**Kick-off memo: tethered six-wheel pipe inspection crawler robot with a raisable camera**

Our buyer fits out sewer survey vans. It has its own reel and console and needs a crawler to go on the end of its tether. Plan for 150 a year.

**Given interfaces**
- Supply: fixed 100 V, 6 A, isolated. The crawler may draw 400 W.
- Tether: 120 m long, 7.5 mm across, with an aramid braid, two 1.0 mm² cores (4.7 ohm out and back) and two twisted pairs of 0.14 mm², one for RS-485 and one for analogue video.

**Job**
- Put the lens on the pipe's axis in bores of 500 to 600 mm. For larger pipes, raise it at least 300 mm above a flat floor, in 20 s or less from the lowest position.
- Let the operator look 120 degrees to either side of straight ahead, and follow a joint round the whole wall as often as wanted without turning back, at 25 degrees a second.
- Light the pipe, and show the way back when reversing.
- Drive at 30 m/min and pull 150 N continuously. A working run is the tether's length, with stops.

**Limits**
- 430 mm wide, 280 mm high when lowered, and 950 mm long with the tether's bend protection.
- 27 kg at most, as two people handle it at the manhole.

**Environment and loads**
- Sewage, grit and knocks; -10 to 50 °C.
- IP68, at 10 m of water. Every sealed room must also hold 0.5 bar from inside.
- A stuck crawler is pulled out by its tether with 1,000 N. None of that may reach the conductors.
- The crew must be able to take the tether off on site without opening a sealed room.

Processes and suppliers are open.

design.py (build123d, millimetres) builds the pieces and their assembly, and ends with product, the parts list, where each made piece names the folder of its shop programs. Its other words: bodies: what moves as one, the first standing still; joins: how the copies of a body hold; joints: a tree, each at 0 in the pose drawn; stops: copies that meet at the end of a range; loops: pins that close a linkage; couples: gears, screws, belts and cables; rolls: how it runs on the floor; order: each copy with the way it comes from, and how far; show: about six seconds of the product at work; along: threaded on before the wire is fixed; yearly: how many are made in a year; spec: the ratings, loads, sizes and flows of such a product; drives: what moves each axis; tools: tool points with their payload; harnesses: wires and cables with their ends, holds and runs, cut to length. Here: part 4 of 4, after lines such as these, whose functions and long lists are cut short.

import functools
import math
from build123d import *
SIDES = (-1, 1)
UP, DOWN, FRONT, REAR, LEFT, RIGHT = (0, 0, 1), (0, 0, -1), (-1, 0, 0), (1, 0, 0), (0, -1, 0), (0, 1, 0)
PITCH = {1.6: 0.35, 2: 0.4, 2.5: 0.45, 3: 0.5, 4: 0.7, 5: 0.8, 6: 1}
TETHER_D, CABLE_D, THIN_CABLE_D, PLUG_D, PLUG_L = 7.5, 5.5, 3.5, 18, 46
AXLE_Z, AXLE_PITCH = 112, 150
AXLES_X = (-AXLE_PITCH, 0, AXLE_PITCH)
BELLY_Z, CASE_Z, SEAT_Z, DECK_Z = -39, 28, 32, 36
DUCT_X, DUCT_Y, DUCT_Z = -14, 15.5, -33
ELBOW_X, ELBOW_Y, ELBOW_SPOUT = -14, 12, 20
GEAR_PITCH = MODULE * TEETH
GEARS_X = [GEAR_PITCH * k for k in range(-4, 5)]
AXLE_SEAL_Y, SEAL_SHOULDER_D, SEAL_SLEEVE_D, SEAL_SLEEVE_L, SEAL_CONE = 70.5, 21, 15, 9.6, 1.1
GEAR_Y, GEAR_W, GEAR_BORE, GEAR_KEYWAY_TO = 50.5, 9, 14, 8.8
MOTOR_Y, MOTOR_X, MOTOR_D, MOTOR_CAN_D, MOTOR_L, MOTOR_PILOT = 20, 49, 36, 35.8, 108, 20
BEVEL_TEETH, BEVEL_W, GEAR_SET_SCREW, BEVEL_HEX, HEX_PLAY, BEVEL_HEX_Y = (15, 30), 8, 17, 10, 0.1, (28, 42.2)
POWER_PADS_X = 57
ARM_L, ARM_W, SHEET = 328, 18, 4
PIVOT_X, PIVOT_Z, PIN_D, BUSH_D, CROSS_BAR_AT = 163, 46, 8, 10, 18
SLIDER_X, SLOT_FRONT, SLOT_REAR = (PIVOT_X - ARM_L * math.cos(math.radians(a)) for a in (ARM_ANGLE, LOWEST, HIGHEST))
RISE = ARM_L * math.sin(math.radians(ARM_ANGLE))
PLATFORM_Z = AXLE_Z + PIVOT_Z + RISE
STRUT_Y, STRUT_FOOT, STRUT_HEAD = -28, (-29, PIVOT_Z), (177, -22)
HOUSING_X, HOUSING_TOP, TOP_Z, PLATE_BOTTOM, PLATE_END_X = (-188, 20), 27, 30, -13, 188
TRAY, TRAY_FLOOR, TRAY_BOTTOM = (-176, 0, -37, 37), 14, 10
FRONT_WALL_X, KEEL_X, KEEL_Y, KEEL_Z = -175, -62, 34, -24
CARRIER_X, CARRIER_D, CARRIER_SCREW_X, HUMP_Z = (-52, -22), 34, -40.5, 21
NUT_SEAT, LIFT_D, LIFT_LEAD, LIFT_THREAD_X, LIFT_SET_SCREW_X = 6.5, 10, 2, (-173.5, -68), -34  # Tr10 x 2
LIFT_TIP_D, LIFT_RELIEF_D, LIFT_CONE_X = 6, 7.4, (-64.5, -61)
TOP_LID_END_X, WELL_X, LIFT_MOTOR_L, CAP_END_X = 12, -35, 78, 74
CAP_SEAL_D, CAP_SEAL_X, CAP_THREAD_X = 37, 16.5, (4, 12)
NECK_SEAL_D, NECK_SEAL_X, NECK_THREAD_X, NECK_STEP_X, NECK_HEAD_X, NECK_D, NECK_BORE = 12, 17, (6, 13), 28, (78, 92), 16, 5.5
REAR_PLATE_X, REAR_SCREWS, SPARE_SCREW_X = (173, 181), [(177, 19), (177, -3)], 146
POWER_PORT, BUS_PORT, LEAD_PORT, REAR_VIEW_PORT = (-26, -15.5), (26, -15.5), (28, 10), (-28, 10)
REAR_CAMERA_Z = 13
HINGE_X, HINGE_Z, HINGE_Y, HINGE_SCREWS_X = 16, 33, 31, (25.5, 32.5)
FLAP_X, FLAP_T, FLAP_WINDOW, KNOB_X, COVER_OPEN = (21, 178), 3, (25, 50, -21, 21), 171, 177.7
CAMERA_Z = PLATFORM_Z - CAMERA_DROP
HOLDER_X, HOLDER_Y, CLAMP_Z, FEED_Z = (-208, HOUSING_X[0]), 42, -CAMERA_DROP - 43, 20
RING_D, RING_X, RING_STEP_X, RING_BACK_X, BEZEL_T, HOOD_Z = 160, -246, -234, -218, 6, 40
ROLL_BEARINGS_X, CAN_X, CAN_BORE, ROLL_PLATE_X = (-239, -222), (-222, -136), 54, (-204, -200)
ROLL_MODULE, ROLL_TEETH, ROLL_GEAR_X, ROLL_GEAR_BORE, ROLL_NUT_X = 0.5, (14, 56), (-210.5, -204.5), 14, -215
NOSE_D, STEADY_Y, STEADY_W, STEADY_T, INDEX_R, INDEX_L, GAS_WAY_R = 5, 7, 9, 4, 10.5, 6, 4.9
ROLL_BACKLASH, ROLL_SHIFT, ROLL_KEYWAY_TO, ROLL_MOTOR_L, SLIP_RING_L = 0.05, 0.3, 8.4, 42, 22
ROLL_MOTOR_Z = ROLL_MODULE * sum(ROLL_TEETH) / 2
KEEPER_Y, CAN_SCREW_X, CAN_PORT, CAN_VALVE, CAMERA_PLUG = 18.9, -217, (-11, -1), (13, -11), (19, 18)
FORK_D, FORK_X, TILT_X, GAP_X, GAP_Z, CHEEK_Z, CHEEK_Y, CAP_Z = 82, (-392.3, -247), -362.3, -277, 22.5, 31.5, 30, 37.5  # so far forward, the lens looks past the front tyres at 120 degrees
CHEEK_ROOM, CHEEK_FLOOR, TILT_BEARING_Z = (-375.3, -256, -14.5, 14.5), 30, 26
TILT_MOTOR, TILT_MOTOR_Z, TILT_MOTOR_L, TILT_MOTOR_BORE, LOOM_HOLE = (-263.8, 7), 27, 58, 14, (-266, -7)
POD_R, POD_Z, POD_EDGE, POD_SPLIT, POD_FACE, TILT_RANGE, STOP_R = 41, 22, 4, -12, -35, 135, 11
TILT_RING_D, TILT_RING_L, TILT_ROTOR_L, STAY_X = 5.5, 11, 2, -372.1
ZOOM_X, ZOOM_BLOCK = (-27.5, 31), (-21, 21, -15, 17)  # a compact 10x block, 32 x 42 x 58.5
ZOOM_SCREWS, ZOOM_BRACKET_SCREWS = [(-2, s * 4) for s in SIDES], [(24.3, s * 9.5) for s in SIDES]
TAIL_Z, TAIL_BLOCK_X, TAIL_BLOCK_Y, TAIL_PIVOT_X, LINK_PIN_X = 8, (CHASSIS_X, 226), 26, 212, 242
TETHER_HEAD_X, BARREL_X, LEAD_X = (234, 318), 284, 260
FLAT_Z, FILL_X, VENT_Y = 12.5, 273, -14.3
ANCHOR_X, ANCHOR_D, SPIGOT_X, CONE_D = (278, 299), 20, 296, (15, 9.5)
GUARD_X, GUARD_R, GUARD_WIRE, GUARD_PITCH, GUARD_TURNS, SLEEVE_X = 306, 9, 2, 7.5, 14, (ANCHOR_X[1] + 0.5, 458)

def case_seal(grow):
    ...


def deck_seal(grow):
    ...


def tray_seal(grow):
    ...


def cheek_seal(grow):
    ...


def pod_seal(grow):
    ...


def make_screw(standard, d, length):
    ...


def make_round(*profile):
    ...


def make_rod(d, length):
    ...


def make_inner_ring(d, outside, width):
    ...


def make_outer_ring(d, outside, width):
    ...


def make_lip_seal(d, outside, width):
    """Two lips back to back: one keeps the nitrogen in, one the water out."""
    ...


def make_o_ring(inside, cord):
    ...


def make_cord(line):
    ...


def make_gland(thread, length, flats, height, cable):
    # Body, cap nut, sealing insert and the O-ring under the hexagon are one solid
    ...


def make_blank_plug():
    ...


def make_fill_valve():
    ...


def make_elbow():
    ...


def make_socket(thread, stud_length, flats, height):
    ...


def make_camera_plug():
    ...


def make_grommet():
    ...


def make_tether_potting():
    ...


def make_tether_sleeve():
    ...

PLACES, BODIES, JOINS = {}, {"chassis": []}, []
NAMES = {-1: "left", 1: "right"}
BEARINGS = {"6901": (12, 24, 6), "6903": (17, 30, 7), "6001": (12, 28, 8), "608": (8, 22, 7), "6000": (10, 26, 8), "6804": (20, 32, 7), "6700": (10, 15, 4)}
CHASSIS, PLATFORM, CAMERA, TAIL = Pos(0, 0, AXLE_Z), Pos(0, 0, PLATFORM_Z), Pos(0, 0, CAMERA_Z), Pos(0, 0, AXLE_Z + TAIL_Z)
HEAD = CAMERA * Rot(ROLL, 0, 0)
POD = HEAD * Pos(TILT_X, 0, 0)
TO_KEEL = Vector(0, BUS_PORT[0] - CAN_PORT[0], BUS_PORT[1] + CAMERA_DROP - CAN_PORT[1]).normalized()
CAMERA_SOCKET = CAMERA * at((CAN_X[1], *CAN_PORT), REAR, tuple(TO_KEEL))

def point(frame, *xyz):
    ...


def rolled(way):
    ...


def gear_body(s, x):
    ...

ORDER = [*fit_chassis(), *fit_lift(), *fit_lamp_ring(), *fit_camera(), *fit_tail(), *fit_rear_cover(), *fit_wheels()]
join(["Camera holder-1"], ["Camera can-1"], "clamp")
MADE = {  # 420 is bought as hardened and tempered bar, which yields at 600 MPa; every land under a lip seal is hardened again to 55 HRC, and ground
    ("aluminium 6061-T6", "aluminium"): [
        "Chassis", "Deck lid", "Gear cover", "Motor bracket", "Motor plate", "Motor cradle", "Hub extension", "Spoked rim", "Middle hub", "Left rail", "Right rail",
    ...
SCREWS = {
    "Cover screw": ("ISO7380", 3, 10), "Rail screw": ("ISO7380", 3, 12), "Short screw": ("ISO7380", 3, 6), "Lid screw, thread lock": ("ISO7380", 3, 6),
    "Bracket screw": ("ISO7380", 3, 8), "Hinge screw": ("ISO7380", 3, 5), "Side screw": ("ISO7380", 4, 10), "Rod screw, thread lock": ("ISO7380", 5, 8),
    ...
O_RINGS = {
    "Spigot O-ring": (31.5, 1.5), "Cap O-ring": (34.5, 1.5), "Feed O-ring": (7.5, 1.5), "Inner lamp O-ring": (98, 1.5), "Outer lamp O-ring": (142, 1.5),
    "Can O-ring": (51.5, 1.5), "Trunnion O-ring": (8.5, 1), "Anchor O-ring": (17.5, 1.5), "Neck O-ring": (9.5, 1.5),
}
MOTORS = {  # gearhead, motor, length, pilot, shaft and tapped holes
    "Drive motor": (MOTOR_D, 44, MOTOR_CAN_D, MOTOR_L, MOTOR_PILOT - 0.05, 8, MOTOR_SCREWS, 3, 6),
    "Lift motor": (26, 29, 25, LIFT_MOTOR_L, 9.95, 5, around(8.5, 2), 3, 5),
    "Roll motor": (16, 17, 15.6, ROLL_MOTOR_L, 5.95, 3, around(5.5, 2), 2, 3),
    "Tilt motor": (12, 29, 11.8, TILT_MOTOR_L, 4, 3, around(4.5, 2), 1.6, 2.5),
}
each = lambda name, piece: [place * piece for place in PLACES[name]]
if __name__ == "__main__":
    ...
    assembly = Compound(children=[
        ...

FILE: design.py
        *each("Pivot bush", make_round((PIN_D, 0), (BUSH_D, 0), (BUSH_D, SHEET), (15, SHEET), (15, SHEET + 1), (PIN_D, SHEET + 1))),  # Pivot bush
        *each("Screw bush", make_round((LIFT_TIP_D, 0), (BUSH_D, 0), (BUSH_D, SHEET), (14, SHEET), (14, SHEET + 1), (LIFT_TIP_D, SHEET + 1))),  # Screw bush
        *each("Magnet", make_rod(4, 4)),  # Magnet
        *each("Index magnet", make_rod(3, 2)),  # Index magnet
        *each("Catch magnet", make_rod(6, 3)),  # Catch magnet
        *each("Catch screw", make_screw("ISO10642", 3, 10)),  # Catch screw
        *each("Axle seal", make_lip_seal(SEAL_SLEEVE_D, 24, 7)),  # Axle seal
        *each("Screw seal", make_lip_seal(12, 22, 7)),  # Screw seal
        *each("Roll seal", make_lip_seal(22, 30, 6)),  # Roll seal
        *each("Case seal", make_cord(case_seal)),  # Case seal
        *each("Deck seal", make_cord(deck_seal)),  # Deck seal
        *each("Tray seal", make_cord(tray_seal)),  # Tray seal
        *each("Cheek seal", make_cord(cheek_seal)),  # Cheek seal
        *each("Pod seal", make_cord(pod_seal)),  # Pod seal
        *each("Cable gland", make_gland(10, 5, 12, 14, CABLE_D)),  # Cable gland
        *each("Small gland", make_gland(10, 5, 12, 14, THIN_CABLE_D)),  # Small gland
        *each("Lead gland", make_gland(12, 5.5, 15, 10, TETHER_D)),  # Lead gland
        *each("Lead grommet", make_grommet()),  # Lead grommet
        *each("Deck elbow", make_elbow()),  # Deck elbow
        *each("Blank plug", make_blank_plug()),  # Blank plug
        *each("Fill valve", make_fill_valve()),  # Fill valve
        *each("Tether socket", make_socket(12, 9, 14, 13)),  # Tether socket
        *each("Camera socket", make_socket(8, 5, 11, 10)),  # Camera socket
        *each("Camera plug", make_camera_plug()),  # Camera plug
        *each("Tether plug", make_round((12, 0), (PLUG_D, 0, 0.8), (PLUG_D, 16, 0.8), (16, 16), (16, 34), (10.5, PLUG_L), (0, PLUG_L), (0, 9), (12, 9))),  # Tether plug
        *each("Tether potting", make_tether_potting()),  # Tether potting
        *each("Tether sleeve", make_tether_sleeve()),  # Tether sleeve
        *each("Cover knob", make_round((3, 0), (7, 0), (7, 3), (12, 5), (12, 12, 2.5), (0, 12), (0, 8), (3, 8))),  # Cover knob
        *each("Tail knob", make_round((0, 0), (4, 0, 0.2), (4, 3.5), (6, 3.5), (6, 13.5), (9, 13.5), (9, 15), (15, 15, 1), (15, 23, 2), (0, 23))),  # Tail knob
        *each("Bearing 6901 inner ring", make_inner_ring(*BEARINGS["6901"])),  # Bearing 6901 inner ring
        *each("Bearing 6903 inner ring", make_inner_ring(*BEARINGS["6903"])),  # Bearing 6903 inner ring
        *each("Bearing 6901 outer ring", make_outer_ring(*BEARINGS["6901"])),  # Bearing 6901 outer ring
        *each("Bearing 6903 outer ring", make_outer_ring(*BEARINGS["6903"])),  # Bearing 6903 outer ring
        *each("Bearing 6001 inner ring", make_inner_ring(*BEARINGS["6001"])),  # Bearing 6001 inner ring
        *each("Bearing 6001 outer ring", make_outer_ring(*BEARINGS["6001"])),  # Bearing 6001 outer ring
        *each("Bearing 608 inner ring", make_inner_ring(*BEARINGS["608"])),  # Bearing 608 inner ring
        *each("Bearing 608 outer ring", make_outer_ring(*BEARINGS["608"])),  # Bearing 608 outer ring
        *each("Bearing 6000 inner ring", make_inner_ring(*BEARINGS["6000"])),  # Bearing 6000 inner ring
        *each("Bearing 6000 outer ring", make_outer_ring(*BEARINGS["6000"])),  # Bearing 6000 outer ring
        *each("Bearing 6804 inner ring", make_inner_ring(*BEARINGS["6804"])),  # Bearing 6804 inner ring
        *each("Bearing 6804 outer ring", make_outer_ring(*BEARINGS["6804"])),  # Bearing 6804 outer ring
        *each("Bearing 6700 inner ring", make_inner_ring(*BEARINGS["6700"])),  # Bearing 6700 inner ring
        *each("Bearing 6700 outer ring", make_outer_ring(*BEARINGS["6700"])),  # Bearing 6700 outer ring
        *each("Spigot O-ring", make_o_ring(*O_RINGS["Spigot O-ring"])),  # Spigot O-ring
        *each("Cap O-ring", make_o_ring(*O_RINGS["Cap O-ring"])),  # Cap O-ring
        *each("Neck O-ring", make_o_ring(*O_RINGS["Neck O-ring"])),  # Neck O-ring
        *each("Feed O-ring", make_o_ring(*O_RINGS["Feed O-ring"])),  # Feed O-ring
        *each("Inner lamp O-ring", make_o_ring(*O_RINGS["Inner lamp O-ring"])),  # Inner lamp O-ring
        *each("Outer lamp O-ring", make_o_ring(*O_RINGS["Outer lamp O-ring"])),  # Outer lamp O-ring
        *each("Can O-ring", make_o_ring(*O_RINGS["Can O-ring"])),  # Can O-ring
        *each("Trunnion O-ring", make_o_ring(*O_RINGS["Trunnion O-ring"])),  # Trunnion O-ring
        *each("Anchor O-ring", make_o_ring(*O_RINGS["Anchor O-ring"])),  # Anchor O-ring
        *each("Cover screw", make_screw(*SCREWS["Cover screw"])),  # Cover screw
        *each("Rail screw", make_screw(*SCREWS["Rail screw"])),  # Rail screw
        *each("Short screw", make_screw(*SCREWS["Short screw"])),  # Short screw
        *each("Lid screw, thread lock", make_screw(*SCREWS["Lid screw, thread lock"])),  # Lid screw, thread lock
        *each("Bracket screw", make_screw(*SCREWS["Bracket screw"])),  # Bracket screw
        *each("Hinge screw", make_screw(*SCREWS["Hinge screw"])),  # Hinge screw
        *each("Side screw", make_screw(*SCREWS["Side screw"])),  # Side screw
        *each("Rod screw, thread lock", make_screw(*SCREWS["Rod screw, thread lock"])),  # Rod screw, thread lock
        *each("Board screw", make_screw(*SCREWS["Board screw"])),  # Board screw
        *each("Bezel screw", make_screw(*SCREWS["Bezel screw"])),  # Bezel screw
        *each("Middle wheel screw, thread lock", make_screw(*SCREWS["Middle wheel screw, thread lock"])),  # Middle wheel screw, thread lock
        *each("Motor plate screw", make_screw(*SCREWS["Motor plate screw"])),  # Motor plate screw
        *each("Lift motor screw", make_screw(*SCREWS["Lift motor screw"])),  # Lift motor screw
        *each("Cap screw", make_screw(*SCREWS["Cap screw"])),  # Cap screw
        *each("Clamp screw", make_screw(*SCREWS["Clamp screw"])),  # Clamp screw
        *each("Wheel screw, thread lock", make_screw(*SCREWS["Wheel screw, thread lock"])),  # Wheel screw, thread lock
        *each("Cheek screw", make_screw(*SCREWS["Cheek screw"])),  # Cheek screw
        *each("Pod screw", make_screw(*SCREWS["Pod screw"])),  # Pod screw
        *each("Tilt motor screw", make_screw(*SCREWS["Tilt motor screw"])),  # Tilt motor screw
        *each("Roll motor screw", make_screw(*SCREWS["Roll motor screw"])),  # Roll motor screw
        *each("Foot screw", make_screw(*SCREWS["Foot screw"])),  # Foot screw
        *each("Toe screw", make_screw(*SCREWS["Toe screw"])),  # Toe screw
        *each("Converter screw", make_screw(*SCREWS["Converter screw"])),  # Converter screw
        *each("Blanking screw", make_screw(*SCREWS["Blanking screw"])),  # Blanking screw
        *each("Cross bar screw", make_screw(*SCREWS["Cross bar screw"])),  # Cross bar screw
        *each("Spindle screw", make_screw(*SCREWS["Spindle screw"])),  # Spindle screw
        *each("Can screw", make_screw(*SCREWS["Can screw"])),  # Can screw
        *each("Shelf screw", make_screw(*SCREWS["Shelf screw"])),  # Shelf screw
        *each("Bevel set screw", make_screw(*SCREWS["Bevel set screw"])),  # Bevel set screw
        *each("Lift set screw", make_screw(*SCREWS["Lift set screw"])),  # Lift set screw
    ])


# Wiring
# 100 V, 6 A    from the surface unit: fixed, isolated from earth and current-limited. The stop button is on the console and cuts this supply.
#               It goes through the upper housing to the converter alone. Over 120 m of tether, 4.7 ohm, 87 V are left at the rated 242 W and 75 V at the 398 W peak.
#               The power board gives the converter its slow 5 A fuse, surge clamp and filter.
# 24 V, 16.7 A  from the isolated converter in the chassis; on the drive board, fuses of 15 A for the bridges (13 A peak) and 3 A for the platform (2.4 A peak).
# 12 V, 5 A     from the TPS54560 on the main board, with fuses for head, rear camera and lamp ring; each controller board makes its own 3.3 V.
# Wheel motors  24 V 3.75 A each, limited to 6.5 A for a few seconds by a DRV8873 each on the drive board, encoders on its timers: the motor leads.
# Lift motor    12 V 1.7 A, DRV8871 on the main board, with its encoder, which counts on from a Hall switch near each end: the lift motor lead. The screw locks itself.
# Roll, tilt    12 V 0.25 and 0.17 A, TB6612 on the head board, with their encoders: camera cable, roll motor lead, slip ring.
#               Roll counts from its index switch, tilt from its stop pin.
# Lamps         ring 0.6 A, switched on the main board: the lamp lead. Pod 0.07 A, switched on the head board: both slip rings.
# Cameras       zoom module by slip rings and camera cable, rear camera by its own cable; the main board puts one of them through a balun on the tether's video pair.
#               That pair is the bus's only ground reference, and carries none of the supply's current.
# Sensors       inclinometer on the main board; leak pressure sensors on main, drive and head board. One RS-485 bus links the console and the three controllers.

SUPPLY = [("100V_RETURN", "black", 5.3), ("+100V", "red", 5.3)]  # pin 1 of an XT30 is its minus
BUS = [("RS485_A", "white", 0.05), ("RS485_B", "green", 0.05)]
TETHER = [*SUPPLY, *BUS, ("VIDEO_PLUS", "yellow", 0.02), ("VIDEO_MINUS", "brown", 0.02)]
TETHER_CORES = [(net, colour + (" 1.0 mm2" if amps > 1 else " 0.14 mm2"), amps) for net, colour, amps in TETHER]
TETHER_KIND = "yellow PUR robot cable, 2x1.0 and two twisted pairs of 0.14, aramid braid"  # 6.7 across without its braid
PLATFORM_FEED = [("+24V_PLATFORM", "red", 2.4), ("GND", "black", 2.4), *BUS]
CAMERA_CORES = [("+12V", "red", 0.8), ("GND", "black", 0.8), *BUS, ("VIDEO_FRONT", "yellow", 0.02), ("VIDEO_GND", "brown", 0.02)]
FUSED = {"J5": "+12V_HEAD", "J7": "+12V_REAR", "J8": "+12V_LAMP"}
low, high, cam, head, pod, tail = (functools.partial(point, frame) for frame in (CHASSIS, PLATFORM, CAMERA, HEAD, POD, TAIL))


def motor_nets(name, amps):
    return [(name + "_1", "red", amps), (name + "_2", "blue", amps), ("+3V3", "orange", 0.02), ("GND", "black", 0.02), (name + "_A", "white", 0.01), (name + "_B", "green", 0.01)]


def wires(nets, size, a, b, first_a=1, first_b=1):
    """One wire a net, pin for pin. On a board the video's return is the ground."""
    name = lambda net, end: "GND" if net == "VIDEO_GND" and end.startswith("J") else FUSED.get(end, net) if net == "+12V" else net
    return [[">".join(dict.fromkeys((name(net, a), name(net, b)))), f"{a}.{first_a + k}", f"{b}.{first_b + k}", f"{size} PTFE {colour}", amps] for k, (net, colour, amps) in enumerate(nets)]


def cable(kind, d, a, b, nets):
    return {"kind": kind, "d": d, "from": a, "to": b, "cores": [[net, str(k), str(k), colour, amps] for k, (net, colour, amps) in enumerate(nets, 1)]}


def socket(board, ref, **more):
    return {"board": f"{board} board-1", "ref": ref, **more}


def end(copy, by, place, out, **more):
    return {"on": copy, "by": by, "at": place, "out": list(out), **more}


def strip(copy, place, along):
    return {"on": copy, "by": "strip", "at": place, "along": list(along)}


def splices(body, place, along, mate):
    """Wires that are soldered one to one to those of the mate, and sleeved."""
    return {"by": "splice", "body": body, "at": place, "along": list(along), "mates": mate}


def grip(copy, place, along):
    return {"by": copy, "at": place, "along": list(along)}


def tape(copy, place, along, after):
    return {"by": "tape", "on": copy, "at": place, "along": list(along), "after": after}


def breakout(place, along):
    return {"at": place, "along": list(along)}


def deck_cable(name, k, plug, way, port, nets, size, kind):
    """From a plug in the upper housing down the well, and in a free loop between the arms to an elbow on the deck."""
    s, back = SIDES[k - 1], HOUSING_X[1]
    return {"name": name, "after": "Shoulder screw-1",
            "ends": {"J": plug, "strip": strip("Upper housing-1", high(back - 12, *port), REAR),
                     "elbow": end(f"Deck elbow-{k}", "mould", low(ELBOW_X + ELBOW_SPOUT, s * ELBOW_Y, DECK_Z + 5.8), REAR)},
            "holds": {"gland": grip(f"Cable gland-{k}", high(back + 8, *port), REAR)},
            "runs": [["J", *way, "strip", 20, "gland", 315, [105, s * 14, 255], "elbow"]],
            "wires": wires(nets, size, "J", "strip"), "cables": [cable(kind, CABLE_D, "strip", "elbow", nets)]}


def inline_plug(out, mate, keyed):
    """One of the XT30 pair that lies across the well."""
    return end("Upper housing-1", "XT30", high(-12, 0, 17), out, row=list(REAR), mates=mate, keyed=keyed, fitted_in_place=True)


def converter_plug(out, mate):
    """One of the pair that lies across the gear guard; no 24 V socket takes it."""
    return end("Gear guard-1", "Mini-Fit 2", low(3, 0, -14), out, row=list(REAR), mates=mate, after="Short screw-4")


def wheel_motor_lead(k):
    s, back = SIDES[k - 1], MOTOR_X + MOTOR_L
    nets = motor_nets(NAMES[s].upper(), 3.75)
    return [{"name": f"{NAMES[s].title()} {what} lead", "after": "Short screw-4",
             "ends": {"J": socket("Drive", ref, keyed="by its side"), "motor": end(f"Drive motor-{k}", "lead", low(back, s * y, -6), REAR)},
             "runs": [{"via": ["motor", 48, low(back + 9, s * y, 10), "J"], "cover": "twisted"}], "wires": wires(some, size, "motor", "J")}
            for what, ref, y, some, size in (("motor", f"J{2 + k}", 23, nets[:2], "AWG20"), ("encoder", f"J{4 + k}", 10, nets[2:], "AWG28"))]


TILT_NETS = motor_nets("TILT", 0.17)
ZOOM_NETS = [("+12V", "red", 0.17), ("GND", "black", 0.17), ("VIDEO_FRONT", "yellow", 0.02), ("ZOOM", "grey", 0.01)]
POD_LAMP_NETS = [("+12V", "red", 0.07), ("POD_RETURN", "violet", 0.07)]
POD_NETS = ZOOM_NETS + POD_LAMP_NETS
LOOM_Z, DUCT_WIRE_Z = -CHEEK_FLOOR - 3, DUCT_Z + 2
MOTOR_SPLICES, POD_SPLICES = head(-292, 2, LOOM_Z), head(-340.3, -6, LOOM_Z)
HARNESSES = [
    {"name": "Tether", "after": "Lead gland-1",
     "ends": {"reel": {"by": "open", "body": "tail", "at": tail(SLEEVE_X[1] + 60, 0, 0), "out": list(FRONT)},
              "anchor": strip("Tether anchor-1", tail(ANCHOR_X[1] - 8, 0, 0), FRONT), "lead": strip("Tether head-1", tail(LEAD_X, 0, 7), UP),
              "plug": end("Tether socket-1", "M12 power 6", high(NECK_HEAD_X[1] + 4 + PLUG_L, *LEAD_PORT), REAR, drawn="Tether plug-1", after="Tether plug-1", fitted_in_place=True)},
     "holds": {"mouth": grip("Tether sleeve-1", tail(SLEEVE_X[1] - 40, 0, 0), FRONT), "root": grip("Tether potting-1", tail(ANCHOR_X[1] - 4, 0, 0), FRONT),
               "lower": grip("Lead gland-1", tail(LEAD_X, 0, FLAT_Z + 5), UP), "upper": grip("Lead grommet-1", high(sum(REAR_PLATE_X) / 2, *LEAD_PORT), FRONT)},
     "runs": [["reel", 100, "mouth", 123, "root", 4, "anchor", 38, tail(LEAD_X + 7, 0, -2), "lead", 10.5, "lower", 300, [240, 18, 300], "upper", 35, "plug"]],
     "cables": [cable(TETHER_KIND, TETHER_D, "anchor", "reel", TETHER_CORES), cable(TETHER_KIND, TETHER_D, "lead", "plug", TETHER_CORES)],
     "wires": [[net, f"anchor.{k}", f"lead.{k}", size, amps] for k, (net, size, amps) in enumerate(TETHER_CORES, 1)]},
    {"name": "Inlet", "after": "Board screw-4",
     "ends": {"socket": end("Tether socket-1", "lead", high(NECK_HEAD_X[1] - 9, *LEAD_PORT), FRONT, pitch=0.6),
              "supply": inline_plug(RIGHT, "Chassis supply.J", "female"), "J3": socket("Main", "J3", fitted_in_place=True)},
     "holds": {"fork": breakout(high(-3, 27, 11), FRONT)},
     "runs": [{"via": ["socket", 87, "fork"], "cover": "sleeve"}, ["fork", 24, high(-11, 22, 16), "supply"], {"via": ["fork", 90, high(-24, 20, 20), high(-45, 6, 24), "J3"], "cover": "twisted"}],
     "wires": wires(SUPPLY, "AWG20", "socket", "supply") + wires(TETHER[2:], "AWG28", "socket", "J3", 3)},
    deck_cable("Chassis supply", 1, inline_plug(LEFT, "Inlet.supply", "male"), [65, high(-14, -20, 12), high(-18, -22, -4), high(-10, *POWER_PORT)],
               POWER_PORT, SUPPLY, "AWG20", "2x0.5 blue PUR robot cable"),
    deck_cable("Platform feed", 2, socket("Main", "J1", fitted_in_place=True), [115, high(-62, 17, 23), high(-40, 24, 21), high(-24, 25, 5), high(-14, *BUS_PORT)],
               BUS_PORT, PLATFORM_FEED, "AWG22", "4x0.34 blue PUR robot cable, two twisted pairs"),
    # The slack of the leads that hang from the deck folds into the gear guard.
    {"name": "Deck supply lead", "after": "Short screw-4",
     "ends": {"elbow": end("Deck elbow-1", "lead", low(ELBOW_X, -ELBOW_Y, DECK_Z - 8), DOWN), "plug": converter_plug(LEFT, "Converter inlet.plug")},
     "runs": [["elbow", 85, low(-16, -12, 10), low(-14, -18, -4), low(-6, -21, -12), "plug"]], "wires": wires(SUPPLY, "AWG20", "elbow", "plug")},
    {"name": "Converter inlet", "after": "Converter screw-4",
     "ends": {"J": socket("Power", "J1", out=list(DOWN), after="Power board-1"), "plug": converter_plug(RIGHT, "Deck supply lead.plug")},
     "holds": {"duct": tape("Chassis-1", low(10, DUCT_Y, DUCT_WIRE_Z), FRONT, "Converter screw-4")},
     "runs": [["J", 54, low(POWER_PADS_X - 4, DUCT_Y, DUCT_Z), "duct", 75, low(-13, DUCT_Y, -27), low(-16, 16, -10), low(-6, 21, -6), "plug"]], "wires": wires(SUPPLY, "AWG20", "J", "plug")},
    {"name": "Converter outlet", "after": "Converter screw-4",
     "ends": {"out": socket("Power", "J2", out=list(DOWN), after="Power board-1"), "J": socket("Drive", "J1", after="Short screw-4")},
     "holds": {"duct": tape("Chassis-1", low(10, -DUCT_Y, DUCT_WIRE_Z), FRONT, "Converter screw-4")},
     "runs": [["out", 55, low(POWER_PADS_X - 4, -DUCT_Y, DUCT_Z), "duct", 100, low(-13, -DUCT_Y, -26), low(-11, -8, -12), low(2, -8, 2), low(7, -10, 20), "J"]],
     "wires": wires([("GND", "black", 9.4), ("+24V_IN", "red", 9.4)], "AWG16", "out", "J")},
    {"name": "Feed lead", "after": "Short screw-4",
     "ends": {"elbow": end("Deck elbow-2", "lead", low(ELBOW_X, ELBOW_Y, DECK_Z - 8), DOWN), "J": socket("Drive", "J2")},
     "runs": [{"via": ["elbow", 85, low(-15, 10, 14), low(-16, 0, 14), low(-8, -1, 24), low(12, 4, 28), "J"], "cover": "twisted"}], "wires": wires(PLATFORM_FEED, "AWG22", "elbow", "J")},
    *wheel_motor_lead(1), *wheel_motor_lead(2),
    {"name": "Lift motor lead", "after": "Board screw-4",
     "ends": {"motor": end("Lift motor-1", "lead", high(CARRIER_X[1] + LIFT_MOTOR_L, 0, 0), REAR), "J": socket("Main", "J6", fitted_in_place=True)},
     "holds": {"tape": tape("Lift motor-1", high(5, -10.2, 10.2), FRONT, "Lift set screw-1")},
     "runs": [["motor", 74, high(63, -5, 5), high(50, -10, 10), "tape", 90, high(-15, -16, 16), high(-45, -21, 20), "J"]],
     "wires": wires(motor_nets("LIFT", 1.7)[:2], "AWG26", "motor", "J") + wires(motor_nets("LIFT", 1.7)[2:], "AWG30", "motor", "J", 3, 3)},
    {"name": "Rear camera cable", "after": "Shoulder screw-1",
     "ends": {"camera": end("Rear camera-1", "mould", high(REAR_PLATE_X[1] - 28, 0, REAR_CAMERA_Z), FRONT), "strip": strip("Upper housing-1", high(8, *REAR_VIEW_PORT), FRONT),
              "J7": socket("Main", "J7", fitted_in_place=True)},
     "holds": {"gland": grip("Small gland-1", high(HOUSING_X[1] + 8, *REAR_VIEW_PORT), FRONT)},
     "runs": [["camera", 135, high(80, -26, 11), "gland", 20, "strip", 95, high(-12, -28, 12), high(-40, -31, 20), "J7"]],
     "cables": [cable("3x0.08 black PUR cable", THIN_CABLE_D, "camera", "strip", [*ZOOM_NETS[:2], ("VIDEO_REAR", "yellow", 0.02)])],
     "wires": wires([*ZOOM_NETS[:2], ("VIDEO_REAR", "yellow", 0.02)], "AWG28", "strip", "J7")},
    {"name": "Lamp lead", "after": "Lamp ring-1",
     "ends": {"J8": socket("Main", "J8", after="Clamp screw-1"), "lamps": socket("Lamp", "J1", out=list(REAR))},
     "runs": [{"via": ["J8", 80, high(HOLDER_X[1], 0, FEED_Z), high(RING_BACK_X, 0, FEED_Z), "lamps"], "cover": "sleeve"}],
     "wires": wires([("+12V", "red", 0.6), ("LAMP_RETURN", "black", 0.6)], "AWG26", "J8", "lamps")},
    {"name": "Camera cable", "after": "Camera plug-1",
     "ends": {"plug": end("Camera socket-1", "M8 6", point(CAMERA_SOCKET, CAMERA_PLUG[1], 0, CAMERA_PLUG[0]), REAR, exit=list(TO_KEEL), drawn="Camera plug-1"),
              "keel": strip("Upper housing-1", high(KEEL_X + 12, *BUS_PORT), REAR), "J5": socket("Main", "J5", fitted_in_place=True)},
     "holds": {"gland": grip("Cable gland-3", high(KEEL_X - 8, *BUS_PORT), REAR)},
     "runs": [["plug", 66, "gland", 20, "keel", 95, high(-31, 28, -8), high(-31, 29, 12), high(-50, 30, 21), "J5"]],
     "cables": [cable("6x0.08 black PUR cable, three twisted pairs", CABLE_D, "plug", "keel", CAMERA_CORES)], "wires": wires(CAMERA_CORES, "AWG28", "keel", "J5")},
    {"name": "Camera inlet", "after": "Can O-ring-1",  # long enough to be plugged with the can drawn off
     "ends": {"J1": socket("Head", "J1", fitted_in_place=True), "socket": end("Camera socket-1", "lead", cam(CAN_X[1] - 5, *CAN_PORT), FRONT, pitch=0.8)},
     "runs": [["J1", 125, cam(-162, 19, 1), cam(-188, 18, 3), cam(-186, 15, 12), cam(-156, 14, 12), cam(-152, 2, 7), cam(-150, -8, 3), "socket"]],
     "wires": wires(CAMERA_CORES, "AWG28", "J1", "socket")},
    {"name": "Index lead", "after": "Board screw-11",
     "ends": {"switch": end("Index switch-1", "lead", cam(ROLL_PLATE_X[0] + INDEX_L, -INDEX_R, 0), REAR, pitch=0.7), "J": socket("Head", "J4")},
     "runs": [["switch", 26, cam(-183, -14, 2), "J"]], "wires": wires([("+3V3", "orange", 0.01), ("GND", "black", 0.01), ("ROLL_INDEX", "white", 0.01)], "AWG30", "switch", "J")},
    {"name": "Roll motor lead", "after": "Board screw-11",
     "ends": {"motor": end("Roll motor-1", "lead", cam(ROLL_PLATE_X[1] + ROLL_MOTOR_L, 0, ROLL_MOTOR_Z), REAR), "J": socket("Head", "J2")},
     "runs": [["motor", 38, cam(-148, -10, 13), "J"]], "wires": wires(motor_nets("ROLL", 0.25), "AWG30", "motor", "J")},
    {"name": "Slip ring lead", "after": "Board screw-11",
     "ends": {"ring": end("Slip ring-1", "lead", cam(ROLL_PLATE_X[0] + SLIP_RING_L, 0, 0), REAR, pitch=0.8), "J": socket("Head", "J3")},
     "runs": [["ring", 34, cam(-163, 0, 5), "J"]], "wires": wires(TILT_NETS + ZOOM_NETS + POD_LAMP_NETS, "AWG30", "ring", "J")},
    # The leads of both slip rings and of the tilt motor are drawn out into the lower cheek's room, and spliced there in the open.
    {"name": "Head loom", "after": "Board screw-11",
     "ends": {"ring": end("Slip ring rotor-1", "lead", head(ROLL_PLATE_X[0] - 9, 0, 0), FRONT, pitch=0.3),
              "motor": splices("head", MOTOR_SPLICES, REAR, "Tilt motor lead.joint"), "pod": splices("head", POD_SPLICES, REAR, "Tilt ring lead.joint")},
     "holds": {"fork": breakout(head(-276, -5, LOOM_Z), FRONT)},
     "runs": [["ring", 94, head(-254, -3, 0), head(*LOOM_HOLE, -10), head(*LOOM_HOLE, -28), "fork", 65, head(-308, -5.5, LOOM_Z), "pod"], ["fork", 19, "motor"]],
     "wires": wires(TILT_NETS, "AWG30", "ring", "motor") + wires(POD_NETS, "AWG30", "ring", "pod", 7)},
    {"name": "Tilt motor lead", "after": "Board screw-11",
     "ends": {"motor": end("Tilt motor-1", "lead", head(*TILT_MOTOR, TILT_MOTOR_Z - TILT_MOTOR_L), rolled(DOWN), pitch=0.8), "joint": splices("head", MOTOR_SPLICES, FRONT, "Head loom.motor")},
     "runs": [["motor", 58, head(-272, 11, LOOM_Z), head(-296, 11, LOOM_Z), head(-302, 6, LOOM_Z), "joint"]], "wires": wires(TILT_NETS, "AWG30", "motor", "joint")},
    {"name": "Tilt ring lead", "after": "Board screw-11",
     "ends": {"ring": end("Tilt slip ring rotor-1", "lead", pod(0, 0, -CHEEK_FLOOR - TILT_ROTOR_L), rolled(DOWN), pitch=0.3), "joint": splices("head", POD_SPLICES, FRONT, "Head loom.pod")},
     "runs": [["ring", 26, pod(5, 0, LOOM_Z - 1.5), "joint"]], "wires": wires(POD_NETS, "AWG30", "ring", "joint")},
    {"name": "Pod loom", "after": "@zoom module",
     "ends": {"ring": end("Tilt slip ring-1", "lead", pod(0, 0, TILT_RING_L - CHEEK_FLOOR), rolled(UP), pitch=0.3),
              "zoom": end("Zoom module-1", "JST SH 4", pod(-3, ZOOM_BLOCK[0] - 2, 5.5), FRONT, row=list(rolled(UP)), fitted_in_place=True),
              "lamps": socket("Pod", "J1", out=list(REAR))},
     "holds": {"pod": tape("Pod-1", pod(-3, -13, -16.3), rolled(LEFT), "Board screw-11")},
     "runs": [["ring", 16, "pod"], ["pod", 40, pod(-4, -24, -14), pod(-9, -25, -2), "zoom"],
              ["pod", 60, pod(-3, -25, -14), pod(-9, -24, -15), pod(-15, -16, -16.3), pod(-28.5, -16, -15), "lamps"]],
     "wires": wires(ZOOM_NETS, "AWG30", "ring", "zoom") + wires(POD_LAMP_NETS, "AWG30", "ring", "lamps", 5)},
]


def thread(male, d, pitch, start, end):
    return {"male": male, "d": d, "pitch": pitch, "from": list(start), "to": list(end)}


def stud(d, pitch, start, end):
    return [thread(True, d, pitch, (0, 0, start), (0, 0, end))]


def unit(name, material, finish, grams=None, **more):
    return {"bought": name, "material": material, "finish": finish, **({"grams": grams} if grams else {}), **more}


def gearmotor(piece, name, grams, shaft_grams):
    screws, d, depth = MOTORS[piece][-3:]
    threads = [thread(False, d, PITCH[d], (x, y, 0), (x, y, -depth)) for x, y in screws]
    return {piece: unit(name, "steel", "steel", grams, threads=threads), piece + " shaft": unit(name, "steel", "steel", shaft_grams)}


def hinge(name, on, moves, where, axis=RIGHT, **more):
    return {"name": name, "type": "hinge", "on": on, "moves": moves, "at": list(where), "axis": list(axis), **more}


def copy_on(body, *pieces):
    return next(name for name in BODIES[body] if name.rpartition("-")[0] in pieces)


RUBBER, STAINLESS, PLATED = ("rubber NBR", "black rubber"), ("stainless steel 316", "stainless steel"), ("stainless steel 316", "chrome")
PIECES = {
    **{name: {"folder": name.lower().replace(" ", "_"), "material": material, "finish": finish} for (material, finish), names in MADE.items() for name in names},
    **{name: {"bought": f"{standard} M{d}x{length}", "material": "stainless steel 304", "finish": "stainless steel"} for name, (standard, d, length) in SCREWS.items()},
    **{name: {"bought": f"ORING {inside}x{cord}", "material": "rubber NBR"} for name, (inside, cord) in O_RINGS.items()},
    **{f"Bearing {size} {ring} ring": {"bought": f"BEARING {size}"} for size in BEARINGS for ring in ("inner", "outer")},
    **{f"Bearing 6700 {ring} ring": unit("thin-section ball bearing 6700-2RS, 10 x 15 x 4", "steel", "steel", 0.7) for ring in ("inner", "outer")},
    **gearmotor("Drive motor", "DC planetary gear motor 36 mm, 24 V 90 W, 71:1, 96 rpm, keyed shaft, with Hall encoder and suppression capacitors", 560, 12),
    **gearmotor("Lift motor", "DC planetary gear motor 26 mm, 12 V 20 W, 53:1, 145 rpm, with encoder and suppression capacitors", 205, 4),
    **gearmotor("Roll motor", "DC planetary gear motor 16 mm, 12 V 3 W, 256:1, with slip clutch, magnetic encoder and suppression capacitors", 42, 1),
    **gearmotor("Tilt motor", "DC planetary gear motor 12 mm, 12 V 2 W, 400:1 in four stages, with magnetic encoder and suppression capacitors", 17, 1),
    "Tyre": unit("scooter tyre 2.80/2.50-4, block tread, foam filled", "rubber NR", "black rubber", 1150),
    "Bevel gear": unit("bevel gear module 1.5, 30 teeth, 2:1, hardened, hexagon bore 10", "case-hardening steel 16MnCr5", "blackened steel",
                       threads=[thread(False, 4, 0.7, (0, 10, GEAR_SET_SCREW), (0, 5, GEAR_SET_SCREW))]),
    "Bevel pinion": unit("bevel pinion module 1.5, 15 teeth, 2:1, hardened, hollow shank 17, bore 8 with keyway", "case-hardening steel 16MnCr5", "blackened steel"),
    "Small pulley": unit("GT2 pulley, 16 teeth, flatted bore 3", "aluminium", "aluminium"),
    "Large pulley": unit("GT2 pulley, 36 teeth, bore 6, recessed 15 x 3", "brass C360", "brass"),
    "Clutch spring": unit("disc spring DIN 2093 B 12.5 x 6.2 x 0.5", "spring steel", "steel"),
    "Clutch nut, thread lock": unit("slotted round nut M6 x 0.5, 11 x 2.4", "brass C360", "brass", threads=[thread(False, 6, 0.5, (0, 0, 0), (0, 0, 2.4))]),
    "Tilt belt": unit("GT2 toothed belt, 250 x 4", "rubber CR", "black rubber"),
    "Converter": unit("isolated DC/DC converter, half brick 61 x 57.9 x 12.7 with base plate, 66 to 160 V in, 24 V 400 W out", "aluminium", "black anodised", 115),
    "Motor bedding": unit("thermal gap filler, silicone, 3 W/m K, cured in place", "silicone", "grey rubber", 2.5),
    "Bridge thermal pad": unit("thermal pad 20 x 20 of the same gap filler, silicone, 3 W/m K, cured in place", "silicone", "grey rubber", 0.5),
    "Zoom module": unit("10x zoom camera block 32 x 42 x 58.5, 1080p analogue video, 12 V 2 W", "ABS", "black plastic", 80,
                        threads=[thread(False, 2, PITCH[2], (x, ZOOM_BLOCK[1], z), (x, ZOOM_BLOCK[1] - 3.2, z)) for x, z in ZOOM_SCREWS]),
    "Rear camera": unit("sealed bullet camera with four LEDs, M16 x 1, 12 V 1.5 W, IP68", "aluminium", "black anodised", 22, threads=stud(16, 1, 0, -9)),
    "Lens window": unit("sapphire window 27 x 2", "glass", "clear", 4.6),
    "Lamp glass": unit("polished glass rod window 6 x 3", "glass", "clear", 0.2),
    "Index switch": unit("Hall switch 3 x 6 with leads, 3.3 V", "PC", "black plastic", 0.3),
    **{name: unit("micro capsule slip ring 5.5 mm, 6 ways, 1 A", "PC", "black plastic", grams) for name, grams in (("Tilt slip ring", 0.6), ("Tilt slip ring rotor", 0.2))},
    "Slip ring": unit("capsule slip ring 15.5 mm, 12 ways, 1 A", "PC", "black plastic", 8),
    "Slip ring rotor": unit("capsule slip ring 15.5 mm, 12 ways, 1 A", "PC", "black plastic", 2),
    "Gas spring rod": unit("stainless gas spring 6/15, stroke 100, 302 between the eyes, 80 N", *PLATED, 42),
    "Gas spring tube": unit("stainless gas spring 6/15, stroke 100, 302 between the eyes, 80 N", *STAINLESS, 85),
    "Shoulder screw": unit("shoulder screw ISO 7379 6 x 8, M5", *STAINLESS, threads=stud(5, 0.8, 0, -9.5)),
    **{name: unit(f"coiled spring pin ISO 8750 {size}", "stainless spring steel 301", "stainless steel")
       for name, size in (("Strut pin", "6x12"), ("Link pin", "8x22"), ("Tail rest pin", "4x50"), ("Holder pin", "4x10"), ("Key pin", "2x10"))},
    "Tilt stop pin": unit("dowel pin ISO 8734 2x10", "stainless steel 420", "stainless steel"),
    **{name: unit(f"parallel key DIN 6885 A {size}", "steel C45", "steel") for name, size in (("Gear key", "4x4x8"), ("Pinion key", "3x3x18"), ("Roll key", "3x3x6"))},
    "Wheel key": unit("parallel key DIN 6885 A 4x4x14", *STAINLESS),
    "E-clip": {"bought": "DIN6799 6", "material": "stainless spring steel 301"},
    "Hinge clip": {"bought": "DIN6799 2.3", "material": "stainless spring steel 301"},
    "Roll nut": unit("slotted round lock nut M20 x 1, 25.5 x 4", *STAINLESS, threads=[thread(False, 20, 1, (0, 0, 0), (0, 0, 4))]),
    "Lock nut": unit("slotted lock nut KM 0, M10 x 0.75, 18 x 4", "steel C45", "steel", threads=[thread(False, 10, 0.75, (0, 0, 0), (0, 0, 4))]),
    "Pivot bush": unit("flanged polymer plain bush 8 x 10 x 5", "acetal (POM)", "dark grey plastic"),
    "Screw bush": unit("flanged polymer plain bush 6 x 10 x 5", "acetal (POM)", "dark grey plastic"),
    "Magnet": {"bought": "MAGNET 4x4"},
    "Index magnet": {"bought": "MAGNET 3x2"},
    "Catch magnet": {"bought": "MAGNET 6x3"},
    "Catch screw": {"bought": "ISO10642 M3x10", "material": "stainless steel 430", "finish": "stainless steel"},  # a magnetic grade
    "Tether potting": unit("epoxy potting compound", "resin", "black plastic", 2),  # the aramid in it, and the gel round the cores, are left out
    **{name: unit(f"double-acting rotary shaft lip seal {size}, two sprung lips", *RUBBER) for name, size in (("Axle seal", "15x24x7"), ("Screw seal", "12x22x7"), ("Roll seal", "22x30x6"))},
    **{name: unit(f"NBR O-ring, {bore_d} bore, cord 1.5", *RUBBER) for name, bore_d in (("Case seal", 253), ("Deck seal", 174), ("Tray seal", 159), ("Cheek seal", 93), ("Pod seal", 58))},
    "Cable gland": unit("stainless cable gland M10 x 1, IP68, 4 to 6 mm", *PLATED, threads=stud(10, 1, 0, -5)),
    "Small gland": unit("stainless cable gland M10 x 1, IP68, 2.5 to 4 mm", *PLATED, threads=stud(10, 1, 0, -5)),
    "Lead gland": unit("short cable gland M12 x 1.5, IP68, 5 to 8 mm", "PA6", "black plastic", threads=stud(12, 1.5, 0, -5.5)),
    "Lead grommet": unit("slit rubber grommet 7.5 x 12 for an 8 mm panel", *RUBBER),
    "Deck elbow": unit("potted banjo elbow penetrator M12 x 1, IP68", *STAINLESS, 28, threads=stud(12, 1, 0, -8)),
    "Blank plug": unit("screw plug DIN 908 M16 x 1.5 with bonded seal", *STAINLESS, threads=stud(16, 1.5, 0, -9)),
    "Fill valve": unit("Schrader fill valve M6 with seal and cap", *PLATED, threads=stud(6, 1, 0, -6)),
    "Tether socket": unit("six-pin bulkhead socket M12, M-coded, 630 V 8 A, IP68", *PLATED, 16, threads=stud(12, 1, 0, -9) + stud(12, 1, 4, 13)),
    "Tether plug": unit("six-pin plug M12, M-coded, solder cups and potted boot, 630 V 8 A, IP68", "PA6", "black plastic", 26, threads=[thread(False, 12, 1, (0, 0, 0), (0, 0, 9))]),
    "Camera socket": unit("six-pin bulkhead socket M8 with leads, 30 V 1.5 A, IP68", *PLATED, 6, threads=stud(8, 0.5, 0, -5) + stud(8, 1, 4, 10)),
    "Camera plug": unit("six-pin angled moulded plug M8, 30 V 1.5 A, IP68", "PA6", "black plastic", 6, threads=[thread(False, 8, 1, (0, 0, 4), (0, 0, 10))]),
    "Tether sleeve": unit("polyurethane hose 14 x 8, 158.5 long", "TPU", "#e8321e plastic"),
    "Cover knob": unit("knob 12 mm, M3", "PA6", "black plastic", threads=[thread(False, 3, 0.5, (0, 0, 0), (0, 0, 8))]),
    "Tail knob": unit("spring-loaded index plunger M6, pin 4, with a 15 mm pull knob", "stainless steel 304", "black plastic", 6, threads=stud(6, 1, 13.5, 3.5)),  # body, spring, pin and knob are one solid
}

PIECES["Lift screw"]["threads"] = [thread(True, LIFT_D, LIFT_LEAD, (LIFT_THREAD_X[0], 0, 0), (LIFT_THREAD_X[1], 0, 0))]
PIECES["Lift nut"]["threads"] = [thread(False, LIFT_D, LIFT_LEAD, (-NUT_SEAT - 3, 0, 0), (NUT_SEAT + 2, 0, 0))]
PIECES["Motor cap"]["threads"] = [thread(True, 36, 1.5, (CAP_THREAD_X[1], 0, 0), (CAP_THREAD_X[0], 0, 0))]
PIECES["Socket neck"]["threads"] = [thread(True, 10, 1, (NECK_THREAD_X[1], 0, 0), (NECK_THREAD_X[0], 0, 0))]
PIECES["Upper housing"]["threads"] = [thread(False, 36, 1.5, (HOUSING_X[1] - 6.5, 0, 0), (TRAY[1], 0, 0)), thread(False, 10, 1, (HOUSING_X[1] - 5.5, *LEAD_PORT), (HOUSING_X[1] - 16, *LEAD_PORT))]
PIECES["Tether head"]["threads"] = [thread(True, 27, 1.5, (BARREL_X + 2.5, 0, 0), (SPIGOT_X, 0, 0))]
PIECES["Tether barrel"]["threads"] = [thread(False, 27, 1.5, (BARREL_X + 0.3, 0, 0), (SPIGOT_X, 0, 0))]

LOW_PIN, CROSSING = (PIVOT_X, 0, AXLE_Z + PIVOT_Z), ((PIVOT_X + SLIDER_X) / 2, 0, AXLE_Z + PIVOT_Z + RISE / 2)
STRUT_ENDS = Vector(point(CHASSIS, STRUT_FOOT[0], STRUT_Y, STRUT_FOOT[1])), Vector(point(PLATFORM, STRUT_HEAD[0], STRUT_Y, STRUT_HEAD[1]))
TRAIN = [(gear_body(s, x), gear_body(s, x + GEAR_PITCH)) for s in SIDES for x in reversed(GEARS_X[:-1])]

product = {
    "name": "Six-wheel pipe inspection crawler robot",
    "yearly": 150,
    "pieces": PIECES,
    "bodies": BODIES,
    "joins": JOINS,
    "joints": [
        *[hinge(gear_body(s, x), "chassis", gear_body(s, x), (x, s * (GEAR_Y + GEAR_W / 2), AXLE_Z)) for s in SIDES for x in GEARS_X],
        *[hinge(f"{NAMES[s]} motor shaft", "chassis", f"{NAMES[s]} motor shaft", (MOTOR_X, s * MOTOR_Y, AXLE_Z), REAR) for s in SIDES],
        hinge("outer arms", "chassis", "outer arms", LOW_PIN),
        hinge("inner arms", "outer arms", "inner arms", CROSSING),
        hinge("platform pivot", "inner arms", "platform", (PIVOT_X, 0, PLATFORM_Z)),
        {"name": "lift", "type": "slide", "on": "platform", "moves": "cross head", "at": [SLIDER_X, 0, PLATFORM_Z], "axis": list(REAR), "range": [SLOT_FRONT - SLIDER_X, SLOT_REAR - SLIDER_X]},
        hinge("lift screw", "platform", "lift screw", (CARRIER_X[0], 0, PLATFORM_Z), REAR),
        hinge("strut pivot", "chassis", "strut rod", STRUT_ENDS[0]),
        {"name": "strut stroke", "type": "slide", "on": "strut rod", "moves": "strut tube", "at": list(sum(STRUT_ENDS, Vector()) / 2), "axis": list((STRUT_ENDS[1] - STRUT_ENDS[0]).normalized())},
        hinge("camera roll", "platform", "head", (ROLL_BEARINGS_X[0], 0, CAMERA_Z), REAR),
        hinge("roll motor shaft", "platform", "roll motor shaft", (ROLL_PLATE_X[1], 0, CAMERA_Z + ROLL_MOTOR_Z), REAR),
        hinge("camera tilt", "head", "pod", (TILT_X, 0, CAMERA_Z), rolled(UP), range=[-TILT_RANGE, TILT_RANGE]),
        hinge("tilt motor shaft", "head", "tilt motor shaft", point(HEAD, *TILT_MOTOR, TILT_MOTOR_Z), rolled(UP)),
        hinge("tail", "chassis", "tail", point(TAIL, TAIL_PIVOT_X, 0, 0), LEFT, range=[0, 91], holds_by="hand"),  # the tether's pull lifts it, and it falls back on its rest pin
        hinge("rear cover", "platform", "rear cover", point(PLATFORM, HINGE_X, 0, HINGE_Z), LEFT, range=[0, COVER_OPEN], holds_by="hand"),  # the catch magnet holds it shut by the catch screw
    ],
    "stops": [
        {"joint": "tail", "at": 0, "between": ["Tail link-1", "Tail rest pin-1"]},
        {"joint": "tail", "at": 91, "between": ["Tail link-1", "Tail block-1"]},
        {"joint": "rear cover", "at": 0, "between": ["Rear cover-1", "Rear plate-1"]},
        {"joint": "rear cover", "at": COVER_OPEN, "between": ["Cover knob-1", "Top lid-1"]},
    ],
    "loops": [
        {"between": ["outer arms", "cross head"], "at": [SLIDER_X, 0, PLATFORM_Z], "axis": list(RIGHT)},
        {"between": ["chassis", "inner arms"], "type": "slot", "at": [SLIDER_X, 0, AXLE_Z + PIVOT_Z], "axis": list(RIGHT), "along": list(REAR)},
        {"between": ["strut tube", "platform"], "at": list(STRUT_ENDS[1]), "axis": list(RIGHT)},
    ],
    "couples": [
        *[{"follows": f"{NAMES[s]} motor shaft", "drive": gear_body(s, 0), "ratio": -s * BEVEL_TEETH[1] / BEVEL_TEETH[0],
           "between": [copy_on(f"{NAMES[s]} motor shaft", "Bevel pinion"), copy_on(gear_body(s, 0), "Bevel gear")]} for s in SIDES],
        *[{"follows": pair[0], "drive": pair[1], "ratio": -1, "between": [copy_on(body, "Axle gear", "Idler gear") for body in pair]} for pair in TRAIN],
        {"follows": "lift screw", "drive": "lift", "ratio": -360 / LIFT_LEAD, "between": ["Lift screw-1", "Lift nut-1"]},
        {"follows": "roll motor shaft", "drive": "camera roll", "ratio": -ROLL_TEETH[1] / ROLL_TEETH[0], "between": ["Roll pinion-1", "Roll gear-1"]},
        {"follows": "tilt motor shaft", "drive": "camera tilt", "between": ["Small pulley-1", "Large pulley-1"], "belt": "Tilt belt-1"},
    ],
    "rolls": {"along": list(FRONT), "wheels": [[gear_body(s, x), copy_on(gear_body(s, x), "Tyre")] for s in SIDES for x in AXLES_X[::2]]},  # the small middle wheels clear a flat floor
    "drives": [
        # Each wheel motor turns the middle axle and, through the gears, the other two; the whole side's torque is listed at its rear axle
        *[{"joint": gear_body(s, AXLE_PITCH), "by": [f"Drive motor-{k}", f"Drive motor shaft-{k}"], "rated": 10, "peak": 17, "speed": 288} for k, s in enumerate(SIDES, 1)],
        {"joint": "lift", "by": ["Lift motor-1", "Lift motor shaft-1"], "rated": 570, "peak": 930, "speed": 4.8},
        {"joint": "camera roll", "by": ["Roll motor-1", "Roll motor shaft-1"], "rated": 1, "peak": 1.6, "speed": 30},
        {"joint": "camera tilt", "by": ["Tilt motor-1", "Tilt motor shaft-1"], "rated": 0.3, "peak": 0.5, "speed": 30},
    ],
    "tools": [{"on": "Lens window-1", "at": point(POD, POD_FACE, 0, 0), "payload_kg": 0.2}],  # it carries nothing but its camera: this is an allowance for mud
    "harnesses": HARNESSES,
    "order": ORDER,
    "show": [
        {"move": {"lift": -75}, "seconds": 1.2},
        {"move": {"roll": 350}, "seconds": 1.6},
        {"move": {"lift": 0}, "seconds": 1.2},
        {"move": {"camera tilt": 90}, "seconds": 0.8},
        {"move": {"camera roll": 360}, "seconds": 1.8},
        {"move": {"camera tilt": -60}, "seconds": 0.8},
    ],
    "spec": {"grams": 23150, "volts": 100, "watts": 400, "ip": 68, "celsius": [-10, 50], "use": "vehicle, outdoor, wet",
             "loads": [{"on": "Tether anchor-1", "newtons": 1000, "way": list(REAR)}, {"in": "Chassis-1", "bar": 0.5}, {"in": "Upper housing-1", "bar": 0.5}, {"in": "Camera can-1", "bar": 0.5}]},
}
